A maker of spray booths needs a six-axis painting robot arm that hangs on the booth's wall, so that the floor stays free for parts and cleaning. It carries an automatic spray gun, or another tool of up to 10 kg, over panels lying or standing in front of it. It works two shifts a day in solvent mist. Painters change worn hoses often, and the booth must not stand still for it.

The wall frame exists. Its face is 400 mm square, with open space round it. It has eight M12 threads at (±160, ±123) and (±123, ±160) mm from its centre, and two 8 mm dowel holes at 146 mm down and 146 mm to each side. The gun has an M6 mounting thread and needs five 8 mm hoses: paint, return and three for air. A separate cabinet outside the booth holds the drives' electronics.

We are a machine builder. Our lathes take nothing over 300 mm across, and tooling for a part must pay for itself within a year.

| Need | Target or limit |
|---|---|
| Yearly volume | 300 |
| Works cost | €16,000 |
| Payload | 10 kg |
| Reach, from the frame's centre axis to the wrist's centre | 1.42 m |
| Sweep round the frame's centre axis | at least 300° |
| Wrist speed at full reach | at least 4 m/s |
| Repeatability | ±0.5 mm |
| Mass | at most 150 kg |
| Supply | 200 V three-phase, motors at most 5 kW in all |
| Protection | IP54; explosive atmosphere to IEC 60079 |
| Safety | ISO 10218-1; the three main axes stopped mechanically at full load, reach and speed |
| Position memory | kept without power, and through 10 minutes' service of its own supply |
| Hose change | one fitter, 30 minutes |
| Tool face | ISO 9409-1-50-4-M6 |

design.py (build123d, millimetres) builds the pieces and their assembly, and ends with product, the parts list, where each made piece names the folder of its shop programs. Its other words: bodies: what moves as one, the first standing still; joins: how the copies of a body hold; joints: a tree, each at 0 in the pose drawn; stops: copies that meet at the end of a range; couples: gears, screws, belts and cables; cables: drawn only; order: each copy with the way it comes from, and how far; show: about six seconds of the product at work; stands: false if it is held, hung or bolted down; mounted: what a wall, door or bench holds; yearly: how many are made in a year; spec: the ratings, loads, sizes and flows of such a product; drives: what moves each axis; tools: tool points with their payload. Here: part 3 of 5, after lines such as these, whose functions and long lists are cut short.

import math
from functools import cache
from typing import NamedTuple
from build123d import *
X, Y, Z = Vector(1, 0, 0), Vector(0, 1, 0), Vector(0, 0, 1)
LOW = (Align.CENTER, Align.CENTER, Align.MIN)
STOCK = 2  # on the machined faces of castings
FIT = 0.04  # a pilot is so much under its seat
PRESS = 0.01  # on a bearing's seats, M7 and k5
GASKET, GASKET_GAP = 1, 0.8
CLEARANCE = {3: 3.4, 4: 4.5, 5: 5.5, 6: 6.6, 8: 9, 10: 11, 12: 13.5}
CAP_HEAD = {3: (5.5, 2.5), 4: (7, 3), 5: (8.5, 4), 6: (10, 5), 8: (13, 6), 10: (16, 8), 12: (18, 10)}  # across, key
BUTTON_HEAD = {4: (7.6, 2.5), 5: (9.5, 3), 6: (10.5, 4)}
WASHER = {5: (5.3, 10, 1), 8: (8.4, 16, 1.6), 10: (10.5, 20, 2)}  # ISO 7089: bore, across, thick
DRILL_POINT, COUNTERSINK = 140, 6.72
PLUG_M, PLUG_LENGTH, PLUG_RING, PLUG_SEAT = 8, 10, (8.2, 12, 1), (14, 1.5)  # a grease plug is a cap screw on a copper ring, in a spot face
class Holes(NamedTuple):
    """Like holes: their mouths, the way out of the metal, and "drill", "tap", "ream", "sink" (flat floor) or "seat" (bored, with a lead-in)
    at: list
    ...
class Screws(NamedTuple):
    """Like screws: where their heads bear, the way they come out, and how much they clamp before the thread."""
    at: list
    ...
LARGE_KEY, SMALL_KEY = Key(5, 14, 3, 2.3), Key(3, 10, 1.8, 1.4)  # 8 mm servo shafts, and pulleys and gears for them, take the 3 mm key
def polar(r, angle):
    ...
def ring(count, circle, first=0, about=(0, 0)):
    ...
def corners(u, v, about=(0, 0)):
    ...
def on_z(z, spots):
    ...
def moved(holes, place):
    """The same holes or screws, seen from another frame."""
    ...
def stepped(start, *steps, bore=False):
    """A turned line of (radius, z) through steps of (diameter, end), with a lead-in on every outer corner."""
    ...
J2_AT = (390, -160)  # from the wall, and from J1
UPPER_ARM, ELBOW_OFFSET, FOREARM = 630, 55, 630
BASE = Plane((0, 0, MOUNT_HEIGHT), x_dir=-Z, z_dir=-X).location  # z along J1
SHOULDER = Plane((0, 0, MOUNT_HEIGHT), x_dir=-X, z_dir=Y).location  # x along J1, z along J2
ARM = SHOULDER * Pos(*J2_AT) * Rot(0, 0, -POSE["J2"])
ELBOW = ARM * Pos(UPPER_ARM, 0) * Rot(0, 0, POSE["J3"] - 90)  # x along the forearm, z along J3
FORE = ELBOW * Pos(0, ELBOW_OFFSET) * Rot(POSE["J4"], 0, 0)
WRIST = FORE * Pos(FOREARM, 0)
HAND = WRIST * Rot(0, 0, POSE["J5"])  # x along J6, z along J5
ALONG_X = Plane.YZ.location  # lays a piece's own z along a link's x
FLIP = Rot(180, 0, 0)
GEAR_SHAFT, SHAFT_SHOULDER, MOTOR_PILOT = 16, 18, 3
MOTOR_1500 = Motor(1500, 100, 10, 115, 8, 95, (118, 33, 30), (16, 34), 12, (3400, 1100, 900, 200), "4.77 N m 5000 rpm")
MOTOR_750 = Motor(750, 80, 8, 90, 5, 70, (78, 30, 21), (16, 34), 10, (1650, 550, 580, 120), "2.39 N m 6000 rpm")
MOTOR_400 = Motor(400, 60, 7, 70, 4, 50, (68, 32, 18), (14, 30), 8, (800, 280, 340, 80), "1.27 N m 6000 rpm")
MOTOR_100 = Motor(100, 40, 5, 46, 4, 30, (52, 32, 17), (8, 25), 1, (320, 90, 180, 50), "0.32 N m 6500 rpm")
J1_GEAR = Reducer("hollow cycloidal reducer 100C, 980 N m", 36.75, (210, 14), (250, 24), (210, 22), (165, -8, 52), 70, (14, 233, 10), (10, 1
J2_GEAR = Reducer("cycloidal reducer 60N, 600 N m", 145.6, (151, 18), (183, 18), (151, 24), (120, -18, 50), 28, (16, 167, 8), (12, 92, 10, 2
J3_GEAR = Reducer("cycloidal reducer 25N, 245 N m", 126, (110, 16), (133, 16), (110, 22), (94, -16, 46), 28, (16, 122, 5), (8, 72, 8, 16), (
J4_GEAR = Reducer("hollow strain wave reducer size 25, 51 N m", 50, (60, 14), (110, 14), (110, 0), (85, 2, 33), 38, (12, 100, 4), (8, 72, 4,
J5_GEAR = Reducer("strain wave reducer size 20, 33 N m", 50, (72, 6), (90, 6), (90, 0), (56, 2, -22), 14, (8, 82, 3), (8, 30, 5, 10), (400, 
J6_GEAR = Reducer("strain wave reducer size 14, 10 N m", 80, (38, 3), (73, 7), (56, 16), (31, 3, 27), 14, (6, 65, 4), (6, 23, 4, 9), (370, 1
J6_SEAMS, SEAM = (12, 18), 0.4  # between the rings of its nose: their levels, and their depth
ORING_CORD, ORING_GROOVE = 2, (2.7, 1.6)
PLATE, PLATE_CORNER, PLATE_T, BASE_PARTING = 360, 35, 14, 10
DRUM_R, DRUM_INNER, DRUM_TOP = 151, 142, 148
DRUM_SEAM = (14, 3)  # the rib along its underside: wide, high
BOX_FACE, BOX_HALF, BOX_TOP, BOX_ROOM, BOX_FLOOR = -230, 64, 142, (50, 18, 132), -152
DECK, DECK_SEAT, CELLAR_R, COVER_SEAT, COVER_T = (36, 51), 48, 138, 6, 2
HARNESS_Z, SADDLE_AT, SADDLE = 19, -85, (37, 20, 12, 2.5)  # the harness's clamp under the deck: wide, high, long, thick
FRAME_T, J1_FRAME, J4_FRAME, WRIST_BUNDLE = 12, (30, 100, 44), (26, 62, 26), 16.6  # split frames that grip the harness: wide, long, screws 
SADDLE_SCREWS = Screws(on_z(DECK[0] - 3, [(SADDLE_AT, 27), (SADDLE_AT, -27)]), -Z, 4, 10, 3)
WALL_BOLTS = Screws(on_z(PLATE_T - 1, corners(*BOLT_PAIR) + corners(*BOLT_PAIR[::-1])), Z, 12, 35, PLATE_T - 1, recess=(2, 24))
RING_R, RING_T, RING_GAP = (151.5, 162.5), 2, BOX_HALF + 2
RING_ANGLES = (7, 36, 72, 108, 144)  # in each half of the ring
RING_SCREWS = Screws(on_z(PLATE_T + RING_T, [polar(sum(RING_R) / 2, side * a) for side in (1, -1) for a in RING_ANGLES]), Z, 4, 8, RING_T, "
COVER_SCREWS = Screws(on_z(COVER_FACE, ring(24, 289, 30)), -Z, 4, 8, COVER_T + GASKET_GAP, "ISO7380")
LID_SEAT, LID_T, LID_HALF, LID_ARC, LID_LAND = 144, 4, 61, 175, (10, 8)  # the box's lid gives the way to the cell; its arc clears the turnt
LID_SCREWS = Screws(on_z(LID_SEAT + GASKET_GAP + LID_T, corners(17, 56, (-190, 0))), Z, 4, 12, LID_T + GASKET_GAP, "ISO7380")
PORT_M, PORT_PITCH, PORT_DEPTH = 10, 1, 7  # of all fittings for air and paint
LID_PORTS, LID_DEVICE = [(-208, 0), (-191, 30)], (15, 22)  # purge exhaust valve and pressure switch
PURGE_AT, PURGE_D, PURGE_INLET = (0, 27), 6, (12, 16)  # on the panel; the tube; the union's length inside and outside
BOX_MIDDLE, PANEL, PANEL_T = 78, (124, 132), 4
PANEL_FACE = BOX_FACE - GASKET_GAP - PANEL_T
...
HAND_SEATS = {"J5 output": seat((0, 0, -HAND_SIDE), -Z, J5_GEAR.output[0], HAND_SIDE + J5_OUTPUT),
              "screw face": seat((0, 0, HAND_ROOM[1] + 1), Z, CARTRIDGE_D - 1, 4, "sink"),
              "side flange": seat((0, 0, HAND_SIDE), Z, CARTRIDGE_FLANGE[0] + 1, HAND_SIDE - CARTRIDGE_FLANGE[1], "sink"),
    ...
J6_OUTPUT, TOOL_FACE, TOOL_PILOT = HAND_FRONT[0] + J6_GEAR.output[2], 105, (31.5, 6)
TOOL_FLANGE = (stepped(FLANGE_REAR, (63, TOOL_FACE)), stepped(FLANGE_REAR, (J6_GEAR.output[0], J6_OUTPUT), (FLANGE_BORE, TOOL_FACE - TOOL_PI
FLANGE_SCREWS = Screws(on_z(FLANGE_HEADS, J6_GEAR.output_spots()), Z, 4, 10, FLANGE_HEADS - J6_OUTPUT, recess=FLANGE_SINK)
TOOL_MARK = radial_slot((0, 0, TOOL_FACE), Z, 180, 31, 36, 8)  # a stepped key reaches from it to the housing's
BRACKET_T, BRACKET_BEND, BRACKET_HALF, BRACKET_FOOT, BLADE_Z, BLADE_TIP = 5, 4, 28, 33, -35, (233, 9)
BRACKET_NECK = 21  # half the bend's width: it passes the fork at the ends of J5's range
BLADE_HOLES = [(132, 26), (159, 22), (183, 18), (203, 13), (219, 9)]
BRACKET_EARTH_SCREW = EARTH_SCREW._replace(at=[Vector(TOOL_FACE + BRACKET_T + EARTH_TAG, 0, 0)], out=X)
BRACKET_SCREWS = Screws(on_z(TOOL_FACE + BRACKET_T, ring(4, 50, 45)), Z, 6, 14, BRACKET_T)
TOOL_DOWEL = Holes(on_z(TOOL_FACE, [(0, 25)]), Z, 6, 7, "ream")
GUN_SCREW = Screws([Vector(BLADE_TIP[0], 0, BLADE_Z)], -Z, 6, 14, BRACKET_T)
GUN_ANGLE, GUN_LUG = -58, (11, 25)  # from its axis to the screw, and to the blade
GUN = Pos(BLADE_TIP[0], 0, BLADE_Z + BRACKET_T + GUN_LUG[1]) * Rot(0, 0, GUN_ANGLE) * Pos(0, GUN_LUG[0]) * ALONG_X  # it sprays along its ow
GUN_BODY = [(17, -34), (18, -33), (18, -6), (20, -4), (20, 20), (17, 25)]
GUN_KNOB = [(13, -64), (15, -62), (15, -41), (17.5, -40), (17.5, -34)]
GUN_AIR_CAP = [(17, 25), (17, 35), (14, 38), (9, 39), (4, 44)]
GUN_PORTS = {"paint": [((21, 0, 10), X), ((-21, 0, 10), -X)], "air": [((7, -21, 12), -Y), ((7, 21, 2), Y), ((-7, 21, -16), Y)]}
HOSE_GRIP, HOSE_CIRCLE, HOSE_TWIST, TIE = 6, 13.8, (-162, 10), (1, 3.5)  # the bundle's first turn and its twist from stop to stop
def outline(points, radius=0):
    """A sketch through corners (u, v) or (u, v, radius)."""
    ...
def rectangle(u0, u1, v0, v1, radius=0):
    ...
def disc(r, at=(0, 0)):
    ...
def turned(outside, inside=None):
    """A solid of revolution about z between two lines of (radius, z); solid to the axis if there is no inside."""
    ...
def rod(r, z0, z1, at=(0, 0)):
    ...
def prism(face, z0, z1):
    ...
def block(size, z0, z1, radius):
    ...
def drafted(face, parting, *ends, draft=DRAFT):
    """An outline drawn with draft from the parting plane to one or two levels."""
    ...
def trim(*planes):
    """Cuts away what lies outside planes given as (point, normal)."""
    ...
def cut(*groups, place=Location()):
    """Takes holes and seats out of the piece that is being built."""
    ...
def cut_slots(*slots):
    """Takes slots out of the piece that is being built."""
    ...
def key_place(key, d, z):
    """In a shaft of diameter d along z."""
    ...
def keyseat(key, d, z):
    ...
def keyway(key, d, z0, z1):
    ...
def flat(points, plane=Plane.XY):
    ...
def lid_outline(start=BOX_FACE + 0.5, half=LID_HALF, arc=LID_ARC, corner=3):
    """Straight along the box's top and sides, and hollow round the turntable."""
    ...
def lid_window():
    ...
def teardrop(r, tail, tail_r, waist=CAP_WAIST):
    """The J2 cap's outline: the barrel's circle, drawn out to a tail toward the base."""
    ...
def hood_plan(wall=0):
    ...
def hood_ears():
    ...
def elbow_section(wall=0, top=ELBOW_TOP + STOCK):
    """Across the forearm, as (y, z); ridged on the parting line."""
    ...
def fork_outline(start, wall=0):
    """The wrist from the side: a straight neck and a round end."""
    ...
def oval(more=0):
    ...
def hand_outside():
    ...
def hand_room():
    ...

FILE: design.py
def make_j6_housing():
    with BuildPart() as housing:
        add(hand_outside())
        add(hand_room(), mode=Mode.SUBTRACT)
        trim(((0, 0, HAND_SIDE), Z), ((0, 0, -HAND_SIDE), -Z), ((HAND_FRONT[0], 0, 0), X), ((HAND_REAR[0], 0, 0), -X))
        cut(*HAND_SEATS.values(), *HAND_PORT_SEATS)
        cut(J5_OUTPUT_SCREWS.clear(), CARTRIDGE_SCREWS.thread(), moved(CARTRIDGE_SCREWS.thread(), REAR_CARTRIDGE), moved(HAND_CAP_SCREWS.thread(), HAND_CAP_AT), J6_CASE_SCREWS.thread(), *HAND_PORTS)
        cut_slots(*HAND_MARKS.values())
    return housing.part


def j6_cap_outside():
    half = HAND_CAP_PLATE[0] / 2
    with BuildPart() as body:
        add(drafted(rectangle(-half, half, -half, half, 7), -STOCK, HAND_CAP_PLATE[1], draft=2))
        add(turned(HAND_CAP))
    return body.part


def j6_cap_room():
    return turned([(HAND_CAP[0][0] - HAND_CAP_WALL, -STOCK)] + [(r - HAND_CAP_WALL, z - HAND_CAP_WALL * k / 2, 3) for k, (r, z) in enumerate(HAND_CAP)][1:])


def make_j6_cap():
    with BuildPart() as cap:
        add(j6_cap_outside())
        add(j6_cap_room(), mode=Mode.SUBTRACT)
        trim(((0, 0, 0), -Z))
        cut(HAND_CAP_SCREWS.sink(), HAND_CAP_SCREWS.clear())
    return cap.part


# ================================================================ Turned and hobbed pieces
def make_cable_sleeve():
    with BuildPart() as sleeve:
        add(turned(*SLEEVE))
    return sleeve.part


def involute_flank(teeth, module, thinner):
    """Points (radius, half angle of the tooth in degrees) from the root to the tip."""
    pitch = module * teeth / 2
    base, root, tip = pitch * math.cos(math.radians(20)), pitch - 1.25 * module, pitch + module
    roll = lambda r: math.tan(a := math.acos(min(base / r, 1))) - a
    half = (math.pi * module / 2 - thinner) / (2 * pitch) + roll(pitch)
    start = max(base, root)
    return [(r, math.degrees(half - roll(r))) for r in [root] * (root < base) + [start + (tip - start) * k / 4 for k in range(5)]]


def gear_outline(teeth):
    flank = involute_flank(teeth, MODULE, BACKLASH)
    rising, falling = ([polar(r, way * a) for r, a in flank] for way in (-1, 1))
    with BuildLine() as tooth:
        for side in (rising, falling):
            ThreePointArc(side[-5], side[-3], side[-1])
            if len(side) > 5:
                Line(side[0], side[1])
        ThreePointArc(rising[-1], polar(flank[-1][0], 0), falling[-1])
        ThreePointArc(falling[0], polar(flank[0][0], 180 / teeth), polar(flank[0][0], 360 / teeth - flank[0][1]))
    return Face(Wire([edge.rotate(Axis.Z, 360 * k / teeth) for k in range(teeth) for edge in tooth.edges()]))


def make_j1_pinion():
    with BuildPart() as pinion:
        extrude(gear_outline(PINION_TEETH), PINION_WIDTH, dir=Z)
        add(turned(*PINION), mode=Mode.INTERSECT)
        add(keyway(LARGE_KEY, GEAR_SHAFT, 0, PINION_WIDTH), mode=Mode.SUBTRACT)
    return pinion.part


def make_j1_wheel():
    with BuildPart() as wheel:
        extrude(gear_outline(WHEEL_TEETH), WHEEL_WIDTH, dir=Z)
        add(turned(*WHEEL), mode=Mode.INTERSECT)
        cut(WHEEL_SCREWS.sink(), WHEEL_SCREWS.clear())
    return wheel.part


def make_cable_guard():
    with BuildPart() as guard:
        add(turned(*GUARD))
    return guard.part


COLLAR_THREADS = TUBE_REAR_SCREWS.thread()


def make_collar():
    with BuildPart() as collar:
        add(turned(*COLLAR))
        cut(COLLAR_SCREWS.sink(), COLLAR_SCREWS.clear(), COLLAR_THREADS, COLLAR_DOWEL)
        cut_slots(*COLLAR_MARKS)
    return collar.part


def make_bearing_cartridge():
    root, ends = CARTRIDGE_GROOVE
    with BuildPart() as cartridge:
        add(turned(*CARTRIDGE))
        add(prism(disc(CARTRIDGE_D) - disc(root / 2), *ends), mode=Mode.SUBTRACT)
        cut(CARTRIDGE_SCREWS.clear())
    return cartridge.part


def journal_flat(d, z0, z1):
    return prism(rectangle(d / 2 - JOURNAL_FLAT, d, -d, d), z0, z1)


CROSS_LINE = stepped(CROSS_SHAFT[0], (SHAFT_D, CROSS_SHAFT[1]))
INPUT_LINE = [*stepped(INPUT_SHAFT[0], (JOURNAL_D - 0.02, JOURNAL_SHOULDER))[:2], ((JOURNAL_D - 0.02) / 2, JOURNAL_SHOULDER), (SHAFT_D / 2, JOURNAL_SHOULDER),
              *stepped(JOURNAL_SHOULDER, (SHAFT_D, INPUT_SHAFT[1]))[2:]]


def wrist_shaft(line, keys):
    with BuildPart() as shaft:
        add(turned(line))
        add([rod(SHAFT_D, z, z + CLIP_GROOVE[1]) - rod(CLIP_GROOVE[0] / 2, z - 1, z + 2) for z in CLIP_GROOVES], mode=Mode.SUBTRACT)
        add([keyseat(SMALL_KEY, SHAFT_D, z) for z in keys], mode=Mode.SUBTRACT)
    return shaft.part


def make_cross_shaft():
    return wrist_shaft(CROSS_LINE, CROSS_KEYS)


def make_j6_input_shaft():
    with BuildPart() as shaft:
        add(wrist_shaft(INPUT_LINE, INPUT_KEYS))
        add(journal_flat(JOURNAL_D, INPUT_SHAFT[0], JOURNAL_SHOULDER), mode=Mode.SUBTRACT)
        cut(GENERATOR_SCREW.thread())
    return shaft.part


TOOL_THREADS = BRACKET_SCREWS.thread()


def make_tool_flange():
    with BuildPart() as flange:
        add(turned(*TOOL_FLANGE))
        cut(FLANGE_SCREWS.sink(), FLANGE_SCREWS.clear(), TOOL_THREADS, TOOL_DOWEL)
        cut_slots(TOOL_MARK)
    return flange.part


# ================================================================ Sheet pieces and gaskets
def plate(face, thickness, *holes):
    """A flat piece on z = 0; holes are (spots, diameter)."""
    with BuildPart() as piece:
        with BuildSketch():
            add(face)
            for spots, d in holes:
                with Locations(*spots):
                    Circle(d / 2, mode=Mode.SUBTRACT)
        extrude(amount=thickness)
    return piece.part


def make_base_ring():
    """One half; the other is the same, turned over."""
    half = (disc(RING_R[1]) - disc(RING_R[0]) - rectangle(-PLATE, 0, 0, RING_GAP)) & rectangle(-PLATE, PLATE, DRUM_SEAM[0] / 2 + 1, PLATE)
    return plate(half, RING_T, (flat(RING_SCREWS.at[:len(RING_ANGLES)]), CLEARANCE[4]))


def make_box_lid():
    return plate(lid_outline(), LID_T, (flat(LID_SCREWS.at), CLEARANCE[4]), (LID_PORTS, PORT_M))


def dog_foot():
    inner, outer, half = DOG_FOOT
    with BuildSketch() as sketch:
        add(disc(outer) - disc(inner))
        add(rectangle(0, outer + 1, -half, half), mode=Mode.INTERSECT)
        fillet([v for v in sketch.vertices() if abs(v.Y) > 1], DOG_CORNER)
    return sketch.face()


def dog_blade():
    """Seen along the radius, as (y, z): it tapers, so that it bends over its whole height."""
    (root, _), *upper = DOG_BLADE
    half = DOG_FOOT[2] + 1
    side = [(half, DOG_SEAT - DOG_T), (half, DOG_SEAT), (root / 2, DOG_SEAT, DOG_ROOT_R), *[(width / 2, DOG_SEAT + height) for width, height in upper]]
    return outline(side + [(-y, *rest) for y, *rest in side[::-1]])


def make_stop_dog():
    with BuildPart() as dog:
        extrude(Pos(0, 0, DOG_SEAT - DOG_T) * dog_foot(), DOG_T + DOG_BLADE[-1][1], dir=Z)
        add(rod(DOG_INNER, DOG_SEAT, DOG_TIP), mode=Mode.SUBTRACT)
        extrude(Plane.YZ * dog_blade(), DRUM_INNER, dir=X, mode=Mode.INTERSECT)
        cut(DOG_SCREWS.sink(), DOG_SCREWS.clear(), BUFFER_SCREW.thread())
    return dog.part


BUFFER_HOLE = Holes([Vector(0, DOG_TIP + STOP_BUFFER[2], STOP_BUFFER[0] / 2)], Y, CLEARANCE[BUFFER_SCREW.m], STOP_BUFFER[2] + 0.6)


def make_stop_buffer():
    """A saddle over the tip of the dog's blade."""
    (width, neck), (thick, cheek, top) = DOG_BLADE[1], STOP_BUFFER
    with BuildPart() as buffer:
        extrude(rectangle(-width / 2 - cheek, width / 2 + cheek, DOG_SEAT + neck, DOG_TIP + top, 1) - rectangle(-width / 2, width / 2, DOG_SEAT, DOG_TIP), thick, dir=Z)
        cut(BUFFER_HOLE)
    return buffer.part


def buffer_blank(buffer):
    half = buffer.length / 2
    rise = half * math.tan(math.radians(buffer.slope))
    with BuildPart() as blank:
        extrude(Plane.XZ * outline([(-half, 0), (half, 0), (half, buffer.thick + rise), (-half, buffer.thick - rise)]), buffer.width / 2, both=True)
    return blank.part


def buffer_block(buffer):
    with BuildPart() as piece:
        add(buffer_blank(buffer))
        cut(buffer.screws.sink(), buffer.screws.clear())
    return piece.part

def make_j2_rear_buffer():
    return buffer_block(J2_REAR_BUFFER)


def make_j2_front_buffer():
    return buffer_block(J2_FRONT_BUFFER)


def make_j3_fold_buffer():
    return buffer_block(J3_FOLD_BUFFER)


def make_j3_stretch_buffer():
    return buffer_block(J3_STRETCH_BUFFER)


def make_base_cover():
    return plate(disc(BASE_SEATS["cover"].d / 2 - 1), COVER_T, (flat(COVER_SCREWS.at), CLEARANCE[4]))


def panel_outline():
    return Pos(0, BOX_MIDDLE) * rectangle(-PANEL[0] / 2, PANEL[0] / 2, -PANEL[1] / 2, PANEL[1] / 2, 3)


def make_connector_panel():
    u, v = (size / 2 for size in SOCKET_CUTOUT)
    face = panel_outline() - [Pos(*at) * rectangle(-u, u, -v, v, 2) for at in SOCKET_AT]
    return plate(face, PANEL_T, (flat(PANEL_SCREWS.at, Plane.YZ), CLEARANCE[5]), (flat(SOCKET_SCREWS.at, Plane.YZ), SOCKET_SCREWS.m), ([PURGE_AT], PORT_M),
                 ([SWITCH_SOCKET_AT], SWITCH_M))


def motor_plate(motor, size, corner, slots, m, along):
    """Holds a belt motor on its pilot; the slots lie along the belt."""
    with BuildSketch() as sketch:
        RectangleRounded(*size, corner)
        with Locations(*corners(*slots)):
            SlotCenterToCenter(along, CLEARANCE[m] + 0.2, mode=Mode.SUBTRACT)
    return plate(sketch.face(), MOTOR_PLATE_T, ([(0, 0)], motor.pilot + 0.3), (motor.spots(), motor.m))


def make_j4_motor_plate():
    return motor_plate(MOTOR_400, J4_PLATE, 19, J4_PLATE_HOLES, 5, BELT_TAKE_UP)


def make_wrist_motor_plate():
    return motor_plate(MOTOR_100, WRIST_PLATE, 3, WRIST_PLATE_HOLES, 3, BELT_TAKE_UP - 1)


def make_oval_plate():
    with BuildPart() as piece:
        extrude(oval(), OVAL_T)
        with Locations(*on_z(OVAL_T, flat(OVAL_SCREWS.at))):
            CounterSinkHole(CLEARANCE[3] / 2, COUNTERSINK / 2, counter_sink_angle=90)
    return piece.part


def angle_section(thickness, bend, u, v):
    """A right-angle bend with its outer corner at the origin and legs to u and v."""
    return outline([(0, 0, bend + thickness), (u, 0), (u, thickness), (thickness, thickness, bend), (thickness, v), (0, v)])


BLADE_ROOT = TOOL_FACE + BRACKET_T + BRACKET_BEND


def blade_outline():
    (tip, r), widest = BLADE_TIP, BLADE_ROOT + 5
    lean = math.degrees(math.atan2(BRACKET_HALF, tip - widest) - math.asin(r / math.hypot(BRACKET_HALF, tip - widest)))
    u, v = polar(r, 90 - lean)
    side = [(tip + u, v), (widest, BRACKET_HALF), (BLADE_ROOT + 1, BRACKET_NECK)]
    with BuildLine() as line:
        Polyline(*side, *[(x, -y) for x, y in side[::-1]])
        ThreePointArc((tip + u, -v), (tip + r, 0), (tip + u, v))
    return Face(line.wire())


def make_gun_bracket():
    bend_top = BLADE_Z + BRACKET_T + BRACKET_BEND
    with BuildPart() as bracket:
        add(Plane.XZ * prism(Pos(TOOL_FACE, BLADE_Z) * angle_section(BRACKET_T, BRACKET_BEND, BLADE_ROOT + 1 - TOOL_FACE, -BLADE_Z), -BRACKET_NECK, BRACKET_NECK))
        add(ALONG_X * prism((disc(BRACKET_FOOT) & rectangle(-BRACKET_FOOT, BRACKET_FOOT, bend_top, BRACKET_FOOT + 1)).face(), TOOL_FACE, TOOL_FACE + BRACKET_T))
        add(prism(blade_outline(), BLADE_Z, BLADE_Z + BRACKET_T))
        add([rod(d / 2, BLADE_Z, BLADE_Z + BRACKET_T, (x, 0)) for x, d in BLADE_HOLES + [(BLADE_TIP[0], CLEARANCE[6])]], mode=Mode.SUBTRACT)
        add([ALONG_X * rod(CLEARANCE[6] / 2, TOOL_FACE, TOOL_FACE + BRACKET_T, spot) for spot in flat(BRACKET_SCREWS.at)], mode=Mode.SUBTRACT)
        add(ALONG_X * rod(TOOL_DOWEL.d / 2 + 0.1, TOOL_FACE, TOOL_FACE + BRACKET_T, flat(TOOL_DOWEL.at)[0]), mode=Mode.SUBTRACT)
        cut(BRACKET_EARTH_SCREW.thread(BRACKET_T))
    return bracket.part


def make_regulator_strap():
    (x, y), front = REGULATOR_AT, REGULATOR_FACE - STRAP_T
    section = Plane((x, ELBOW_TOP, REGULATOR_FACE), x_dir=Y, z_dir=-X)
    with BuildPart() as strap:
        add(section * prism(angle_section(STRAP_T, STRAP_T, y - ELBOW_TOP, STRAP_FOOT), -STRAP_WIDTH / 2, STRAP_WIDTH / 2))
        add(rod(REGULATOR_D / 2, front, REGULATOR_FACE, REGULATOR_AT))
        add(rod(STRAP_HOLE / 2, front, REGULATOR_FACE, REGULATOR_AT), mode=Mode.SUBTRACT)
        cut(REGULATOR_SCREWS.clear(), STRAP_SCREWS.clear())
    return strap.part


def gasket(outer, inner, spots, m, boss):
    """Runs round a rim, and widens at each screw."""
    return plate(outer - (inner - [disc(boss, spot) for spot in spots]), GASKET, (spots, CLEARANCE[m]))


def make_base_gasket():
    return plate(disc(BASE_SEATS["cover"].d / 2 - 1) - disc(CELLAR_R), GASKET, (flat(COVER_SCREWS.at), CLEARANCE[4]))


def make_panel_gasket():
    half, low, high = BOX_ROOM
    return gasket(panel_outline(), rectangle(-half, half, low, high, 6), flat(PANEL_SCREWS.at, Plane.YZ), 5, 5)


def make_lid_gasket():
    return plate(lid_outline() - lid_window(), GASKET, (flat(LID_SCREWS.at), CLEARANCE[4]))


def make_hood_gasket():
    spots = flat(HOOD_SCREWS.at, Plane.YZ)
    opening = hood_plan(SHOULDER_WALL) - [disc(EAR_R + 3, spot) for spot in spots]
    return plate(hood_plan() + hood_ears() - opening, HOOD_FOAM, (spots, WASHER[5][1] + 0.5))


def make_j2_cap_gasket():
    _, r, tail, tail_r = CAP_SECTIONS[0]
    return gasket(teardrop(r, tail, tail_r), teardrop(r - 7, tail, tail_r - 7, CAP_WAIST + 7), flat(J2_CAP_SCREWS.at), 6, 11)


def make_j3_cap_gasket():
    return gasket(disc(J3_CAP[0][0] - 0.5), disc(J3_OPENING + 9), flat(J3_CAP_SCREWS.at), 5, 7)


def make_rear_gasket():
    return gasket(elbow_section(0.1, ELBOW_TOP), elbow_section(ELBOW_WALL, ELBOW_TOP), flat(REAR_SCREWS.at, Plane.YZ), 5, 7)


def make_wrist_gasket():
    return gasket(fork_outline(COVER_START), fork_outline(COVER_START, COVER_RIM), flat(WRIST_COVER_SCREWS.at), 4, 6)


def make_oval_gasket():
    return plate(oval(), GASKET, (flat(OVAL_SCREWS.at), CLEARANCE[3]))


def make_j6_cap_gasket():
    half = HAND_CAP_PLATE[0] / 2
    return plate(rectangle(-half, half, -half, half, 7) - disc(HAND_SEATS["rear flange"].d / 2), GASKET, (flat(HAND_CAP_SCREWS.at), CLEARANCE[4]))


def make_battery_board():
    return plate(rectangle(-BOARD[0] / 2, BOARD[0] / 2, -BOARD[1] / 2, BOARD[1] / 2, BOARD_CORNER), BOARD_T, (corners(*BOARD_HOLES), 3.2), (CELL_PEGS, 2.64))


# ================================================================ Bought pieces
def socket_hex(key, top, depth):
    return prism(outline(ring(6, key / math.cos(math.pi / 6))), top - depth, top)


@cache
def make_screw(standard, m, length):
    r, tip = m / 2, min(0.12 * m, 0.6)
    shank = [(r - tip, -length), (r, tip - length), (r, 0)]
    if standard == "ISO4762":
        (d, key), top = CAP_HEAD[m], m
        head = [(d / 2, 0), (d / 2, 0.9 * m), (0.45 * d, m)]
    elif standard == "ISO7380":
        (d, key), top = BUTTON_HEAD[m], 0.55 * m
        head = [(d / 2, 0), (d / 2, 0.08 * m), (0.45 * d, 0.22 * m), (0.34 * d, 0.43 * m), (0.25 * d, top)]
    elif standard == "ISO10642":
        key, top, shank[-1] = 2, 0, (r, r - COUNTERSINK / 2)
        head = [(COUNTERSINK / 2, 0)]
    else:
        key, top, head = m / 2, 0, []
    with BuildPart() as screw:
        add(turned(shank + head))
        add(socket_hex(key, top, 0.45 * m), mode=Mode.SUBTRACT)
    return screw.part


def make_washer(bore, d, thickness):
    with BuildPart() as washer:
        Cylinder(d / 2, thickness, align=LOW)
        Hole(bore / 2)
    return washer.part


def make_dowel(d, length):
    return turned([(0.4 * d, 0), (d / 2, d / 10), (d / 2, length - d / 10), (0.4 * d, length)])


def make_o_ring(bore):
    with BuildPart() as o_ring:
        Torus((bore + ORING_CORD) / 2, ORING_CORD / 2)
    return o_ring.part


def o_ring_groove(bore, face, depth):
    middle = (bore + ORING_CORD) / 2
    return rod(middle + ORING_GROOVE[0] / 2, face, face - depth) - rod(middle - ORING_GROOVE[0] / 2, face + 9, face - 9)


def make_lip_seal(bore, d, width):
    """Its open side, toward the grease, is on z = 0."""
    return turned([(d / 2 - 0.5, 0), (d / 2, 0.5), (d / 2, width)], [(d / 2 - 1.5, 0), (d / 2 - 1.5, width - 1.5), (bore / 2 + 2, width - 1.5), (bore / 2 + 2, 1), (bore / 2 + 0.6, 1), (bore / 2 - 0.3, 2), (bore / 2 + 0.5, width)])


def make_v_ring():
    """Stretched onto the turntable's neck, with its back on z = 0; its lip runs on the drum."""
    r, (high, wide) = TABLE_NECK[0] - 0.6, V_RING
    return turned([(r + 1, -5.5), (r + high - 0.7, -wide - 0.4), (r + high, 0.3 - wide), (r + 2.5, -4.5), (r + high, -4), (r + high, 0)], [(r, -5), (r, -1), (r + 1, 0)])


def make_bearing_ring(size, inner):
    bore, d, width = size
    low, high = (bore / 2, bore / 2 + 0.16 * (d - bore)) if inner else (bore / 2 + 0.16 * (d - bore) + 0.1, d / 2)
    with BuildPart() as piece:
        add(rod(high, 0, width) - rod(low, 0, width))
        chamfer(piece.edges().filter_by(GeomType.CIRCLE).group_by(SortBy.RADIUS)[0 if inner else -1], 0.3)
    return piece.part


def make_e_clip():
    with BuildPart() as clip:
        with BuildSketch():
            Circle(E_CLIP[0] / 2)
            Circle(CLIP_GROOVE[0] / 2, mode=Mode.SUBTRACT)
            add(outline([(0, 2.9), (3, 2.9), (8, 4), (8, -4), (3, -2.9), (0, -2.9)]), mode=Mode.SUBTRACT)
        extrude(amount=E_CLIP[1])
    return clip.part


def make_pulley(size):
    _, width, depth, *_ = BELTS[size.pitch]
    with BuildPart() as pulley:
        add(turned(*size.lines))
        with BuildSketch(Plane.XY.offset(size.hub[1] + PULLEY_FLANGE)):
            with PolarLocations(size.radius, size.teeth):
                SlotOverall(2 * depth, width)
        extrude(amount=size.width, mode=Mode.SUBTRACT)
        add(keyway(size.key, size.bore, 0, size.middle + size.width / 2), mode=Mode.SUBTRACT)
        cut(size.set_screw)
    return pulley.part


def motor_section(motor, notched):
    half, (c, _), r = motor.flange / 2, polar(motor.circle / 2, 45), CAP_HEAD[motor.m][0] / 2 + 1
    with BuildSketch() as section:
        Rectangle(motor.flange, motor.flange)
        chamfer(section.vertices(), 0.07 * motor.flange * (motor.flange > 60) or 1)
        if notched:
            with Locations(*corners(half + c - r, half + c - r)):
                RectangleRounded(2 * half, 2 * half, r, mode=Mode.SUBTRACT)
    return section.face()


def socket_half(motor, which):
    return motor.flange * (0.13, 0.09)[which] + 1


def motor_socket(motor, which):
    at, half = motor.sockets[which], socket_half(motor, which)
    return prism(rectangle(motor.flange / 4 + 5, at.X, -half, half), at.Z - half, at.Z + half)


MOTOR_O_RINGS = {1500: 60, 750: 50}


def make_motor_stator(motor):
    length, bore = motor.lengths[0], motor.flange * 0.27
    with BuildPart() as stator:
        extrude(motor_section(motor, False), motor.plate, dir=-Z)
        extrude(motor_section(motor, True), length, dir=-Z)
        add([turned(stepped(-1, (motor.pilot - FIT, MOTOR_PILOT))), motor_socket(motor, 0)])
        add([rod(bore, -motor.plate - 2, 5 - length), rod(motor.shaft[0] / 2 + 2.05, -length, MOTOR_PILOT)], mode=Mode.SUBTRACT)
        add([rod(CLEARANCE[motor.m] / 2, -motor.plate, 0, spot) for spot in motor.spots()], mode=Mode.SUBTRACT)
        if motor.in_grease:
            add(o_ring_groove(MOTOR_O_RINGS[motor.watts], MOTOR_PILOT, ORING_GROOVE[1] - 0.5), mode=Mode.SUBTRACT)
    return stator.part


def shaft_end(motor):
    return Holes(on_z(motor.shaft[1], [(0, 0)]), Z, 6, 14)


def make_motor_rotor(motor):
    """Shaft, magnet rotor, brake disc and encoder disc."""
    (stator, brake, encoder), (d, length), journal = motor.lengths, motor.shaft, motor.shaft[0] / 2 + 2
    key, key_at = MOTOR_KEYS[motor.watts]
    with BuildPart() as rotor:
        add(turned(stepped(1, (d - 0.02, length))))
        add([rod(journal, SHAFT_SHOULDER if motor.in_grease else MOTOR_PILOT, -stator - brake - encoder / 2), rod(motor.flange * 0.27 - 0.5, -motor.plate - 3, 6 - stator)])
        add([rod(motor.flange * 0.3, -stator - 2, -stator - 5), rod(motor.flange * 0.25, -stator - brake - 4, -stator - brake - 5)])
        add(keyseat(key, d, key_at), mode=Mode.SUBTRACT)
        if motor.in_grease:
            cut(shaft_end(motor))
    return rotor.part


def make_motor_brake(motor):
    stator, brake, _ = motor.lengths
    with BuildPart() as piece:
        add(prism(motor_section(motor, True), -stator - brake, -stator))
        if motor.socket < 2:
            add(motor_socket(motor, 1))
        add([rod(motor.flange * 0.3 + 0.5, -stator, -stator - 5.3), rod(motor.shaft[0] / 2 + 2.05, -stator, -stator - brake)], mode=Mode.SUBTRACT)
    return piece.part


def make_motor_encoder(motor):
    front, rear, r = -sum(motor.lengths[:2]), -sum(motor.lengths), motor.flange * 0.38
    with BuildPart() as piece:
        add(turned([(r - 2, rear), (r, rear + 2), (r, front)]))
        if motor.socket > 2:
            add(motor_socket(motor, 1))
        add(rod(motor.flange * 0.25 + 1, front, rear + 3), mode=Mode.SUBTRACT)
    return piece.part


def main_bearing(gear, play):
    """The ring on which a reducer's output runs in its case."""
    d, inner, face = gear.output
    end = gear.flange[1] + gear.nose[1] if face > 0 else -gear.pilot[1]
    middle, half = (inner + end) / 2, min(abs(end - inner) / 4, 8)
    return rod(d / 2 + 3 + play, middle - half - play, middle + half + play)


def centre_bearing(play):
    """The ring on which J1's centre gear runs in the carrier."""
    return rod(J1_GEAR.bore / 2 + 4 + play, 10 - play, 20 + play) - rod(SLEEVE_D / 2 + 4, 0, 30)


def input_bearing(play):
    """The ring on which J5's input shaft runs in the case."""
    return rod(J5_GEAR.bore / 2 + 3 + play, 3.2 - play, 5 + play)


def make_reducer_case(gear):
    d, inner, face = gear.output
    (pilot, sunk), (flange, thick), (nose, long) = gear.pilot, gear.flange, gear.nose
    with BuildPart() as case:
        add(turned(stepped(-sunk, (pilot - FIT, 0), (flange - FIT, thick), *[(nose, thick + long)] * bool(long))))
        add([rod(d / 2 + 0.1, inner - math.copysign(0.2, face), 2 * face), rod(gear.bore / 2 + 0.1, -99, 99), main_bearing(gear, 0.05)], mode=Mode.SUBTRACT)
        add([rod(CLEARANCE[gear.case_screws[2]] / 2, 0, thick, spot) for spot in gear.case_spots()], mode=Mode.SUBTRACT)
        if gear is J5_GEAR:
            add(input_bearing(0.05), mode=Mode.SUBTRACT)
        if gear is J6_GEAR:
            add(o_ring_groove(J6_O_RING, 0, -ORING_GROOVE[1]), mode=Mode.SUBTRACT)
            add([prism(disc(nose) - disc(nose / 2 - SEAM), z - SEAM, z + SEAM) for z in J6_SEAMS], mode=Mode.SUBTRACT)
        if "cycloidal" in gear.name:
            low = -(sunk + ORING_GROOVE[0]) / 2
            add(rod(pilot, low, low + ORING_GROOVE[0]) - rod(pilot / 2 - ORING_GROOVE[1], -99, 99), mode=Mode.SUBTRACT)
    return case.part


def output_holes(gear):
    return Holes(on_z(gear.output[2], gear.output_spots()), Z * math.copysign(1, gear.output[2]), *gear.output_screws[2:], "sink")


def output_o_ring(gear):
    return max(gear.bore + 3, 40)


def make_reducer_output(gear):
    d, inner, face = gear.output
    with BuildPart() as output:
        add([turned(stepped(min(inner, face), (d - FIT, max(inner, face)))), main_bearing(gear, 0)])
        add(rod(gear.bore / 2 + 0.1, inner, face if gear.bore > 20 else face - math.copysign(9, face)), mode=Mode.SUBTRACT)
        cut(output_holes(gear))
        if gear is J1_GEAR:
            add(centre_bearing(0.05), mode=Mode.SUBTRACT)
        if "cycloidal" in gear.name or gear is J5_GEAR:
            add(o_ring_groove(output_o_ring(gear), face, math.copysign(ORING_GROOVE[1], face)), mode=Mode.SUBTRACT)
    return output.part


CENTRE_GEAR_HOLES = Holes(on_z(J1_FLANGE - WHEEL_Z, flat(WHEEL_SCREWS.at)), -Z, WHEEL_SCREWS.m, 8, "sink")


def make_centre_gear():
    face, (flange, thick) = J1_FLANGE - WHEEL_Z, CENTRE_GEAR_FLANGE
    shoulder = J1_FLANGE - WHEEL_BEARING_Z
    end = shoulder - WHEEL_BEARING[2]
    with BuildPart() as gear:
        add(turned(stepped(end, (WHEEL_BEARING[0] + PRESS, shoulder), (CENTRE_GEAR_NECK, face - 6), (WHEEL_BORE - FIT, face), (flange, face + thick - 0.3), (J1_GEAR.bore, 45)),
                   stepped(end, (SLEEVE_D + 6, 45), bore=True)))
        add(centre_bearing(0))
        cut(CENTRE_GEAR_HOLES)
    return gear.part


def make_input_gear():
    """Sits on the motor shaft, in the motor's frame."""
    end = MOTOR_1500.shaft[1] + 1
    with BuildPart() as gear:
        add(turned(stepped(SHAFT_SHOULDER, (J2_GEAR.bore, SHAFT_SHOULDER + INPUT_GEAR_LENGTH))))
        add([rod(GEAR_SHAFT / 2, 0, end), keyway(LARGE_KEY, GEAR_SHAFT, 0, end), rod(CLEARANCE[6] / 2, 0, 99)], mode=Mode.SUBTRACT)
    return gear.part


def make_j4_wave_generator():
    start = J4_BELT_X - J4_PULLEY.width / 2 - J4_FLANGE
    with BuildPart() as shaft:
        add(turned(stepped(start, (J4_GEAR.bore - 0.02, 30)), stepped(start, (GUARD_D + 2, 30), bore=True)))
        add(keyseat(SMALL_KEY, J4_GEAR.bore, J4_HUB - J4_PULLEY.key_at), mode=Mode.SUBTRACT)
    return shaft.part


def make_j5_wave_generator():
    end = WRIST_HUB + J5_FLANGE
    with BuildPart() as shaft:
        add([turned(stepped(-12.8, (J5_GEAR.bore, 8), (SHAFT_D - 0.02, end))), input_bearing(0)])
        add(keyseat(SMALL_KEY, SHAFT_D, end - PULLEY_48.key_at), mode=Mode.SUBTRACT)
    return shaft.part


def make_j6_wave_generator():
    """In the input shaft's frame."""
    front, floor = -HAND_FRONT[0] - GENERATOR[1], GENERATOR_SCREW.at[0].Z + GENERATOR_WEB
    with BuildPart() as hub:
        add(turned(stepped(front, (J6_GEAR.bore, JOURNAL_SHOULDER))))
        add(rod(JOURNAL_D / 2, floor, JOURNAL_SHOULDER) - journal_flat(JOURNAL_D + 0.02, floor, JOURNAL_SHOULDER), mode=Mode.SUBTRACT)
        cut(GENERATOR_SCREW.sink(), GENERATOR_SCREW.clear()._replace(kind="sink"))
    return hub.part


MITRE_HOLE = Holes([Vector(MITRE_HUB / 2, 0, MITRE_SCREW_AT)], X, 3, (MITRE_HUB - SHAFT_D) / 2 - 1, "sink")


def make_mitre_gear():
    """Bevel gear with its apex at the origin."""
    # The pair has ground spiral teeth, one left and one right handed, for its 8000 rpm; they are drawn straight
    pitch = MITRE_MODULE * MITRE_TEETH / 2
    cone, spur = pitch * math.sqrt(2), MITRE_TEETH * math.sqrt(2)
    toe, root = 1 - MITRE_FACE / cone, 1.25 * MITRE_MODULE / math.sqrt(2)
    flank = [polar(r, a) for r, a in involute_flank(spur, MITRE_MODULE, 0.12)][-5:]
    flank = [(flank[0][0] - 1, flank[0][1]), *flank]
    heel = [Vector(pitch + (u - cone) / math.sqrt(2), way * v, pitch - (u - cone) / math.sqrt(2)) for way in (1, -1) for u, v in flank[::way]]
    tooth = Solid.make_loft([Wire.make_polygon([p * f for p in heel]) for f in (1, toe)], ruled=True)
    body = [((pitch - root) * toe - 1.5, (pitch + root) * toe + 1.5), ((pitch - root) * toe, (pitch + root) * toe), (pitch - root, pitch + root), (MITRE_HUB / 2, 2 * pitch - MITRE_HUB / 2), (MITRE_HUB / 2, MITRE_BACK)]
    with BuildPart() as gear:
        add(turned(body))
        with PolarLocations(0, MITRE_TEETH):
            add(tooth)
        Cylinder(SHAFT_D / 2 + 0.01, 2 * MITRE_BACK, mode=Mode.SUBTRACT)
        add(keyway(SMALL_KEY, SHAFT_D, 0, MITRE_BACK), mode=Mode.SUBTRACT)
        cut(MITRE_HOLE)
    return gear.part


def make_belt(first, second, apart):
    """Lies on a pulley at the origin and one along x."""
    # Only its back is drawn, without the teeth
    width, *_, back = BELTS[first.pitch]
    angle = math.degrees(math.acos((first.radius - second.radius) / apart))

    def loop(more):
        a, b = first.radius + more, second.radius + more
        (u0, v0), (u1, v1) = polar(a, angle), polar(b, angle)
        with BuildLine() as line:
            ThreePointArc((u0, v0), (-a, 0), (u0, -v0))
            Line((u0, -v0), (apart + u1, -v1))
            ThreePointArc((apart + u1, -v1), (apart + b, 0), (apart + u1, v1))
            Line((apart + u1, v1), (u0, v0))
        return prism(Face(line.wire()), -width / 2, width / 2)

    with BuildPart() as belt:
        add(loop(back))
        add(loop(0.01), mode=Mode.SUBTRACT)
    return belt.part


PLUG_INSERT = (SOCKET_CUTOUT[0] - 1, SOCKET_CUTOUT[1] - 1)
SOCKET_DEPTH, PLUG_TOP = 18, SOCKET_BODY[2] + PLUG_HEIGHT
CODE_ROOF = SOCKET_FLOOR + CODE_PIN[1] + 1.5
SOCKET_CODE_HOLES, PLUG_CODE_HOLES = (Holes(on_z(z, CODE_SPOTS), out, CODE_THREAD[0], CODE_THREAD[1] + 1.5, "sink") for z, out in ((SOCKET_FLOOR, Z), (CODE_ROOF, -Z)))


def make_connector_socket():
    with BuildPart() as socket:
        add([block(SOCKET_FLANGE, 0, SOCKET_FLANGE[2], 4), block(SOCKET_BODY, 0, SOCKET_BODY[2], 5), block(PLUG_INSERT, -SOCKET_DEPTH, 0, 3)])
        add(block(PLUG_INSERT, SOCKET_FLOOR, SOCKET_BODY[2], 3), mode=Mode.SUBTRACT)
        add([rod(CLEARANCE[4] / 2, 0, SOCKET_FLANGE[2], spot) for spot in corners(*SOCKET_HOLES)], mode=Mode.SUBTRACT)
        cut(SOCKET_CODE_HOLES)
    return socket.part


def make_connector_plug():
    with BuildPart() as plug:
        add(block(SOCKET_BODY, SOCKET_BODY[2], PLUG_TOP - 8, 5))
        chamfer(plug.faces().sort_by(Axis.Z)[-1].edges(), 3)
        add([block((37, 42), PLUG_TOP - 9, PLUG_TOP, 6), block(PLUG_INSERT, SOCKET_FLOOR + 0.5, SOCKET_BODY[2], 3)])
        add([rod(CODE_PIN[0] / 2 + 0.5, SOCKET_FLOOR, CODE_ROOF, spot) for spot in CODE_SPOTS], mode=Mode.SUBTRACT)
        cut(PLUG_CODE_HOLES)
    return plug.part


def make_coding_pin():
    (d, height), (m, length) = CODE_PIN, CODE_THREAD
    with BuildPart() as pin:
        add(turned(stepped(-length, (m, 0), (d, height))))
        add(prism(rectangle(-d, d, -0.4, 0.4), height - 1.5, height), mode=Mode.SUBTRACT)
    return pin.part

def make_plug_gland():
    with BuildPart() as gland:
        add([socket_hex(PLUG_GLAND[0], PLUG_TOP + 5, 5), turned(stepped(PLUG_TOP, (PLUG_GLAND[0], PLUG_TOP + PLUG_GLAND[1])))])
        add(rod(SUPPLY_D / 2, PLUG_TOP + 8, PLUG_TOP + PLUG_GLAND[1]), mode=Mode.SUBTRACT)
    return gland.part


def make_conduit_fitting():
    """Holds the supply conduit on a plug's gland."""
    (d, length), foot = CONDUIT_FITTING, PLUG_TOP + PLUG_GLAND[1]
    return turned([(d / 2 - 2, foot), (d / 2 - 2, foot + 4), (d / 2, foot + 6), (d / 2, foot + length - 8, 6), (SUPPLY_D / 2 + 2, foot + length)], [(SUPPLY_D / 2, foot), (SUPPLY_D / 2, foot + length)])


def make_plug_latch():
    """One of the two locking levers: a stirrup round the end of the hood."""
    u, v, z = SOCKET_BODY[0] / 2, SOCKET_BODY[1] / 2, SOCKET_BODY[2]
    cheek, (d, high) = u + 1.5, LATCH_PIN_HEAD
    with BuildPart() as latch:
        add(ALONG_X * prism(outline([(8, z - 12), (20, z - 14), (v + 9, z + 2), (v + 7, z + 11), (12, z + 12)], 4), -cheek, cheek))
        add([ALONG_X * rod(d / 2, -cheek - high, cheek + high, spot) for spot in LATCH_PINS])
        add(prism(rectangle(-u, u, 0, v + 5), 0, 2 * z), mode=Mode.SUBTRACT)
    return latch.part


def make_switch_socket():
    """Screws into the panel from outside; its lead is potted in."""
    inside, outside = SWITCH_SOCKET
    with BuildPart() as socket:
        add([turned(stepped(-inside, (SWITCH_M, 4 + outside))), socket_hex(16, 4, 4)])
        add(rod(SWITCH_LEAD / 2, -inside, 2 - inside), mode=Mode.SUBTRACT)
    return socket.part


SWITCH_PLUG_THREAD = Holes(on_z(6, [(0, 0)]), -Z, SWITCH_M, SWITCH_SOCKET[1] - 2, "sink")


def make_switch_plug():
    (d, length), foot = SWITCH_PLUG, SWITCH_PLUG_THREAD.at[0].Z
    with BuildPart() as plug:
        add(turned(stepped(foot, (d, foot + 12), (d - 2, foot + length - 12), (SWITCH_LEAD + 3, foot + length))))
        add(rod(SWITCH_LEAD / 2, foot + length - HOSE_GRIP, foot + length), mode=Mode.SUBTRACT)
        cut(SWITCH_PLUG_THREAD)
    return plug.part


def make_earth_tag():
    return plate(outline([(-5, -5, 4), (5, -5, 4), (5, 5), (2.5, 7), (2.5, 16), (-2.5, 16), (-2.5, 7), (-5, 5)]), EARTH_TAG, ([(0, 0)], 5.3))


def make_harness_clamp():
    """In the base's frame."""
    wide, high, long, thick = SADDLE
    way = rectangle(-wide / 2, wide / 2, HARNESS_Z - high / 2, HARNESS_Z + high / 2, 4)
    section = rectangle(-wide / 2 - thick, wide / 2 + thick, HARNESS_Z - high / 2 - thick, DECK[0], 2) + rectangle(-33, 33, DECK[0] - SADDLE_SCREWS.grip, DECK[0]) - way
    with BuildPart() as clamp:
        add(ALONG_X * prism(section.face(), SADDLE_AT - long / 2, SADDLE_AT + long / 2))
        cut(SADDLE_SCREWS.clear())
    return clamp.part


def make_cable_frame(size, opening):
    """Its two halves and their rubber insert are drawn as one"""
    wide, long, screw = size
    return plate(rectangle(-long / 2, long / 2, -wide / 2, wide / 2, 6) - opening, FRAME_T, (ring(2, 2 * screw), CLEARANCE[4]))


def make_sleeve_bush():
    """Its flange stands on z = 0."""
    bore, length, flange, thick = SLEEVE_BUSH
    return turned(stepped(thick - length, (SLEEVE_BORE + 0.04, 0), (flange, thick)), [(bore / 2 + 1, thick - length), (bore / 2, thick - length + 3), (bore / 2, -1, 3), (bore / 2 + 3, thick)])


def make_purge_inlet():
    inside, outside = PURGE_INLET
    with BuildPart() as union:
        add([turned(stepped(-inside, (PORT_M, 0), (12, outside))), socket_hex(14, 4, 4)])
        add([rod(PURGE_D / 2 - 1, -inside, outside), rod(PURGE_D / 2, -inside, HOSE_GRIP - inside), rod(PURGE_D / 2, outside - HOSE_GRIP, outside)], mode=Mode.SUBTRACT)
    return union.part


def make_lid_device(bore_depth):
    """The exhaust valve or the pressure switch: it is screwed into the lid from inside, and breathes through its thread."""
    d, length = LID_DEVICE
    with BuildPart() as device:
        add([turned(stepped(-LID_T, (PORT_M, 0), (d, length))), socket_hex(14, 5, 5)])
        add(rod(3.5, -LID_T, bore_depth - LID_T), mode=Mode.SUBTRACT)
    return device.part


def make_conduit_gland():
    with BuildPart() as gland:
        add([turned(stepped(-GLAND_THREAD, (GLAND_M, 0), (38, GLAND_HEIGHT))), socket_hex(40, 7, 7)])
        add([rod(GLAND_BORE / 2, -GLAND_THREAD, GLAND_HEIGHT), rod(CONDUIT_D / 2 + 0.2, 8, GLAND_HEIGHT)], mode=Mode.SUBTRACT)
    return gland.part


def clip_eye(bore):
    return CLIP_FOOT + 2 + bore / 2


def make_clip(bore):
    """Stands on z = 0; hoses or conduit run along x."""
    half, eye = CLIP_WIDTH / 2, (0, clip_eye(bore))
    with BuildPart() as clip:
        add([ALONG_X * rod(bore / 2 + 2.5, -half, half, eye), prism(rectangle(-half, 3 * half, -7, 7), 0, CLIP_FOOT), prism(rectangle(-half, half, -7, 7), 0, 7)])
        add([ALONG_X * rod(bore / 2, -half, half, eye), rod(CLEARANCE[CLIP_SCREW.m] / 2, 0, CLIP_FOOT, (CLIP_WIDTH, 0))], mode=Mode.SUBTRACT)
    return clip.part


def make_cable_tie():
    r, (thick, wide) = (HOSE_CIRCLE + HOSE_D) / 2, TIE
    with BuildPart() as tie:
        add([rod(r + thick, -wide / 2, wide / 2), prism(rectangle(r, r + 5, -2.5, 2.5), -wide / 2, wide / 2)])
        add(rod(r, -wide, wide), mode=Mode.SUBTRACT)
    return tie.part


def port(mouth, out):
    return Holes([Vector(mouth)], out, PORT_M, PORT_DEPTH, "sink")


REGULATOR_PORTS = [port((0, 0, -10), -Z), port((0, 0, REGULATOR_T + 14), Z)]
REGULATOR_HOLES = Holes(on_z(0, [(u - REGULATOR_AT[0], v - REGULATOR_AT[1]) for u, v in flat(REGULATOR_SCREWS.at)]), -Z, 4, 8, "sink")


def make_regulator():
    r = REGULATOR_D / 2
    with BuildPart() as regulator:
        add(turned([(10, -10), (11, -9), (11, 0), (r - 1, 0), (r, 1), (r, REGULATOR_T - 6), (r - 5, REGULATOR_T), (16, REGULATOR_T + 4), (12, REGULATOR_T + 14)]))
        with Locations(Pos(0, 0, 11) * ALONG_X):
            add([rod(6, r - 2, r + 30), socket_hex(14, r + 12, 10), socket_hex(14, r + 25, 7)])
        cut(REGULATOR_HOLES, *REGULATOR_PORTS)
    return regulator.part


GUN_HOLES = [port(*one) for ports in GUN_PORTS.values() for one in ports]
GUN_MOUNT = Holes([Vector(-GUN_LUG[0], -GUN_LUG[1], 0)], -Y, GUN_SCREW.m, 11, "sink")


def make_gun_body():
    with BuildPart() as gun:
        add(turned(GUN_BODY))
        add([Plane(h.at[0], z_dir=h.out) * rod(r, -deep, 0) for h, r, deep in [(GUN_MOUNT, 7, 20)] + [(h, 7.5, 10) for h in GUN_HOLES]])
        cut(GUN_MOUNT, *GUN_HOLES)
    return gun.part


def make_gun_knob():
    return turned(GUN_KNOB)


def make_gun_air_cap():
    top = GUN_AIR_CAP[-1][1]
    with BuildPart() as cap:
        add(turned(GUN_AIR_CAP))
        add([Plane.YZ * prism(outline([(way * 7, top - 7), (way * 14, top - 7), (way * 12, top + 7), (way * 9, top + 7)]), -3, 3) for way in (1, -1)])
        add(rod(0.6, top - 8, top), mode=Mode.SUBTRACT)
    return cap.part


def make_elbow_fitting(out, up):
    """Stands on its port along z; the hose leaves along x."""
    with BuildPart() as fitting:
        add([rod(PORT_M / 2, 1 - PORT_DEPTH, 0), socket_hex(12, 3, 3), rod(5, 0, out + 5)])
        with Locations(Pos(0, 0, out) * ALONG_X):
            add([rod(5.2, -5.5, up - 8), turned(stepped(up - 9, (14, up)))])
            add(rod(HOSE_D / 2, up - HOSE_GRIP, up), mode=Mode.SUBTRACT)
    return fitting.part


# ================================================================ Where the drives sit
def facing(origin, z_dir, x_dir):
    return Plane(origin, x_dir=x_dir, z_dir=z_dir).location


TUBE_FRAME, TOOL = FORE * ALONG_X, HAND * ALONG_X
MOTORS = {"J1": (MOTOR_1500, BASE * facing((*J1_MOTOR_AT, J1_MOTOR_FACE), -Z, Y)),
          "J2": (MOTOR_1500, SHOULDER * facing((*J2_AT, J2_MOTOR_FACE), Z, -X)),
          "J3": (MOTOR_750, ELBOW * facing((0, 0, J3_MOTOR_FACE), Z, Y)),
          "J4": (MOTOR_400, ELBOW * facing((J4_MOTOR_FACE, *J4_MOTOR_AT), X, -Y)),
          **{axis: (MOTOR_100, WRIST * side * facing((*WRIST_MOTOR_AT, WRIST_MOTOR_FACE), Z, -X)) for axis, side in SIDES.items()}}
REDUCERS = {"J1": (J1_GEAR, BASE * Pos(0, 0, J1_FLANGE) * FLIP),
            "J2": (J2_GEAR, SHOULDER * Pos(*J2_AT, J2_FLANGE)),
            "J3": (J3_GEAR, ELBOW * Pos(0, 0, J3_FLANGE)),
            "J4": (J4_GEAR, ELBOW * Pos(J4_FLANGE, *J4_AT) * ALONG_X),
            "J5": (J5_GEAR, WRIST * Pos(0, 0, J5_FLANGE) * FLIP),
            "J6": (J6_GEAR, TOOL * Pos(0, 0, HAND_FRONT[0]))}
OUTPUTS = {**{axis: place for axis, (_, place) in REDUCERS.items()},
           "J2": ARM * Pos(0, 0, J2_FLANGE), "J3": ARM * Pos(UPPER_ARM, 0, J3_FLANGE), "J4": TUBE_FRAME * Pos(0, 0, J4_FLANGE), "J5": HAND * Pos(0, 0, J5_FLANGE) * FLIP}
MOTOR = {axis: place for axis, (_, place) in MOTORS.items()}
GEAR = {axis: place for axis, (_, place) in REDUCERS.items()}
CYCLOIDAL = ("J1", "J2", "J3")
CARTRIDGES = [HAND, HAND * REAR_CARTRIDGE]
SHAFTS = [HAND, HAND * REAR_CARTRIDGE * Rot(0, 0, 180 / MITRE_TEETH)]
WRIST_SIDES = [WRIST * side for side in SIDES.values()]
PINION_AT = MOTOR["J1"] * Pos(0, 0, SHAFT_SHOULDER)
# Each pulley's size, place, body, key and set screw.
PULLEYS = {"J4 motor pulley-1": (J4_MOTOR_PULLEY, MOTOR["J4"] * Pos(0, 0, J4_MOTOR_HUB), "J4 rotor", "Shaft key-4", ("J4 set screw", 0)),
           "J4 pulley-1": (J4_PULLEY, GEAR["J4"] * Pos(0, 0, J4_HUB) * FLIP, "J4 input", "Small key-1", ("J4 set screw", 1)),
           "Pulley 24-1": (PULLEY_24, MOTOR["J5"] * Pos(0, 0, WRIST_MOTOR_HUB), "J5 rotor", "Small key-2", ("Wrist set screw", 0)),
           "Pulley 48-1": (PULLEY_48, GEAR["J5"] * Pos(0, 0, WRIST_HUB + J5_FLANGE) * FLIP, "J5 input", "Small key-3", ("Wrist set screw", 1)),
           "Pulley 32-1": (PULLEY_32, MOTOR["J6"] * Pos(0, 0, WRIST_MOTOR_HUB), "J6 rotor", "Small key-4", ("Wrist set screw", 2)),
           "Pulley 24-2": (PULLEY_24, HAND * Pos(0, 0, WRIST_HUB) * FLIP, "cross shaft", "Small key-5", ("Wrist set screw", 3))}
PULLEY_KEYS = [place * key_place(size.key, size.bore, size.key_at) for size, place, *_ in PULLEYS.values()]
LARGE_KEYS = [MOTOR[axis] * key_place(LARGE_KEY, GEAR_SHAFT, GEAR_KEY_AT) for axis in CYCLOIDAL] + PULLEY_KEYS[:1]
SMALL_KEYS = PULLEY_KEYS[1:] + [place * key_place(SMALL_KEY, SHAFT_D, MITRE_KEY_AT) for place in SHAFTS]
WRIST_BELT = math.hypot(*WRIST_MOTOR_AT)
WRIST_BELT_AT = Pos(0, 0, WRIST_BELT_Z) * Rot(0, 0, math.degrees(math.atan2(*WRIST_MOTOR_AT[::-1])))
SOCKETS = [BASE * facing((PANEL_FACE, *at), -X, Y) for at in SOCKET_AT]
BOARD_AT = BASE * facing((BOARD_SEAT, 0, BOARD_Z), -X, -Y)  # with its cell toward the lid
TAGS = [BASE * facing((BOARD_SEAT, *EARTH_AT), -X, -Z), ARM * facing(ARM_EARTH, Z, Y), ARM * facing(ARM_EARTH + Z * EARTH_TAG, Z, -Y), HAND * facing((TOOL_FACE + BRACKET_T, 0, 0), X, -Z)]
INLET, SWITCH_PORT = (BASE * facing((PANEL_FACE, *spot), -X, Y) for spot in (PURGE_AT, SWITCH_SOCKET_AT))
CODING_PINS = [place * Pos(*CODE_SPOTS[k], SOCKET_FLOOR) for place, code in zip(SOCKETS, CODES) for k in code]
CODING_PINS += [place * Pos(*spot, CODE_ROOF) * FLIP for place, code in zip(SOCKETS, CODES) for k, spot in enumerate(CODE_SPOTS) if k not in code]
EXHAUST, PRESSURE_SWITCH = (BASE * facing((*spot, LID_SEAT + GASKET_GAP), -Z, X) for spot in LID_PORTS)
BUSHES = [BASE * Pos(0, 0, SLEEVE_TOP), BASE * Pos(0, 0, DECK_SEAT - SLEEVE_FLANGE[1]) * FLIP]
FRAMES = [BASE * facing((0, 0, J1_FRAME_Z), Z, Y), ELBOW * facing((*ELBOW_FRAME_AT, 0), -X, Z), WRIST * facing((FORK_FRAME_X, 0, 0), -X, Y)]
GLANDS = [SHOULDER * Pos(SHOULDER_GLAND.at[0]), ELBOW * Pos(ELBOW_GLAND.at[0])]
REGULATOR = ELBOW * Pos(*REGULATOR_AT, REGULATOR_FACE)
FITTINGS = {kind: [HAND * GUN * facing(mouth, out, -Z) for mouth, out in ports] for kind, ports in GUN_PORTS.items()}
FITTINGS["paint"] += [REGULATOR * facing(h.at[0], h.out, -X) for h in REGULATOR_PORTS]
CLIPS = [FORE * facing((CLIP_AT, CLIP_FLAT - TUBE_D / 2, 0), -Y, X), *[ARM * Pos(p) for p in ARM_CLIPS]]
GASKET_DOWN = (GASKET_GAP - GASKET) / 2
O_RING_DOWN = ORING_GROOVE[1] / 2


def run(body, frame, *points):
    """Stops on a cable's way: (x, y, z), or (x, y, z, heading)."""
    return [(body, (frame * Pos(*p[:3])).position, ((frame * Pos(p[3])).position - frame.position).normalized() if len(p) > 3 else None) for p in points]


def aimed(stops):
    """Where a stop has no heading, it gets that of the arc through its neighbours."""
    def heading(k):
        a, b = stops[k][1] - stops[k - 1][1], stops[k + 1][1] - stops[k][1]
        return (a.normalized() * b.length + b.normalized() * a.length).normalized()

    return [(body, p, heading(k) if t is None else t) for k, (body, p, t) in enumerate(stops)]


def strand(stops, u, v, twist=0):
    """One line of a bundle, which keeps its place (u, v) beside the others; u starts along -y."""
    line, across, last = [], -Y, stops[0][2]
    across = (across - last * across.dot(last)).normalized()
    for k, (body, p, t) in enumerate(stops):
        across, last = across - (last + t) * (across.dot(t) / (1 + last.dot(t))), t
        line.append((body, p + (across * u + t.cross(across) * v).rotate(Axis((0, 0, 0), t), twist * k), t))
    return line


def through_clip(body, k):
    return run(body, CLIPS[k], *[(way * CLIP_WIDTH / 2, 0, clip_eye(CLIP_BORE), X) for way in (-1, 1)])


HOSE_WAY = aimed(run("base", SHOULDER, (-120, 349, -330, (0.6, 0.15, 0.8)), (28, 365, -170), (106, 349, -90))
                 + run("shoulder", SHOULDER, (167, 280, 30), (205, 185, 88), (278, 78, 156))
                 + run("upper arm", ARM, (60, 72, 182)) + through_clip("upper arm", 1) + through_clip("upper arm", 2) + run("upper arm", ARM, (580, 42, 210))
                 + run("elbow", ELBOW, (-80, 50, 176), (-70, 138, 90), (-64, 196, 61), (-42, 240, 5), (0, 272, -48), (54, 285, -72), (127, 234, -85), (163, 170, -88))
                 + run("forearm", FORE, (204, 12, -76), (240, -40, -46)) + through_clip("forearm", 0) + run("forearm", FORE, (352, -60, 22), (404, -38, 70), (480, -24, 101), (590, -16, 104))
                 + run("forearm", WRIST, (2, 30, 98), (-13, 78, 74))
                 + run("tool", WRIST, (-56, 119, 55), (-96, 154, 38), (-110, 190, 24), (-84, 217, 8, (1, 0.45, -0.2))))
TIES = [HOSE_WAY[k] for k in (3, 14, 18, 29, 31)]


def set_screw(key, d, at, m):
    """Bears on the key in a shaft of diameter d."""
    return Screws([Vector(d / 2 - key.in_shaft + key.side + SET_SCREW_LENGTH, 0, at)], X, m, SET_SCREW_LENGTH, 0, "ISO4026")


def plugs(holes):
    return Screws([p + holes.out * PLUG_RING[2] for p in holes.at], holes.out, PLUG_M, PLUG_LENGTH, PLUG_RING[2])


def end_screw(level, length, standard="ISO4762"):
    return Screws(on_z(level, [(0, 0)]), Z, 6, length, 0, standard)


def pulley_screws(name):
    return [(set_screw(size.key, size.bore, size.hub[1] / 2, size.m), place, body) for size, place, body, _, (screw, _) in PULLEYS.values() if screw == name]


# Each kind of screw: its groups, as (screws, frame, body). Those of reducers, motors, flanges and wall are class 12.9.
# Where M10 and M8 bear on cast aluminium they have 300 HV washers, and are tightened to 35 and 22 kN, which keeps the casting under 165 MPa.
# All but the covers' screws and the plugs go in with threadlocker; glands, hose fittings and screws that go through a housing's wall, with thread sealant.
# Flange sealant closes the metal joints of the purged room: turntable to shoulder, collar to tube to fork, and the seats of J4's and J5's reducers.
SCREWED = {
    "Wall bolt": [(WALL_BOLTS, BASE, "base")],
    "Ring screw": [(RING_SCREWS, BASE, "base")],
    "Base cover screw": [(COVER_SCREWS, BASE, "base")],
    "Panel screw": [(PANEL_SCREWS, BASE, "base")],
    "Socket screw": [(SOCKET_SCREWS, BASE, "base")],
    "Lid screw": [(LID_SCREWS, BASE, "base")],
    "Board screw": [(BOARD_SCREWS, BASE, "base")],
    "Earth screw": [(EARTH_SCREW, BASE, "base"), (ARM_EARTH_SCREW, ARM, "upper arm"), (BRACKET_EARTH_SCREW, HAND, "tool")],
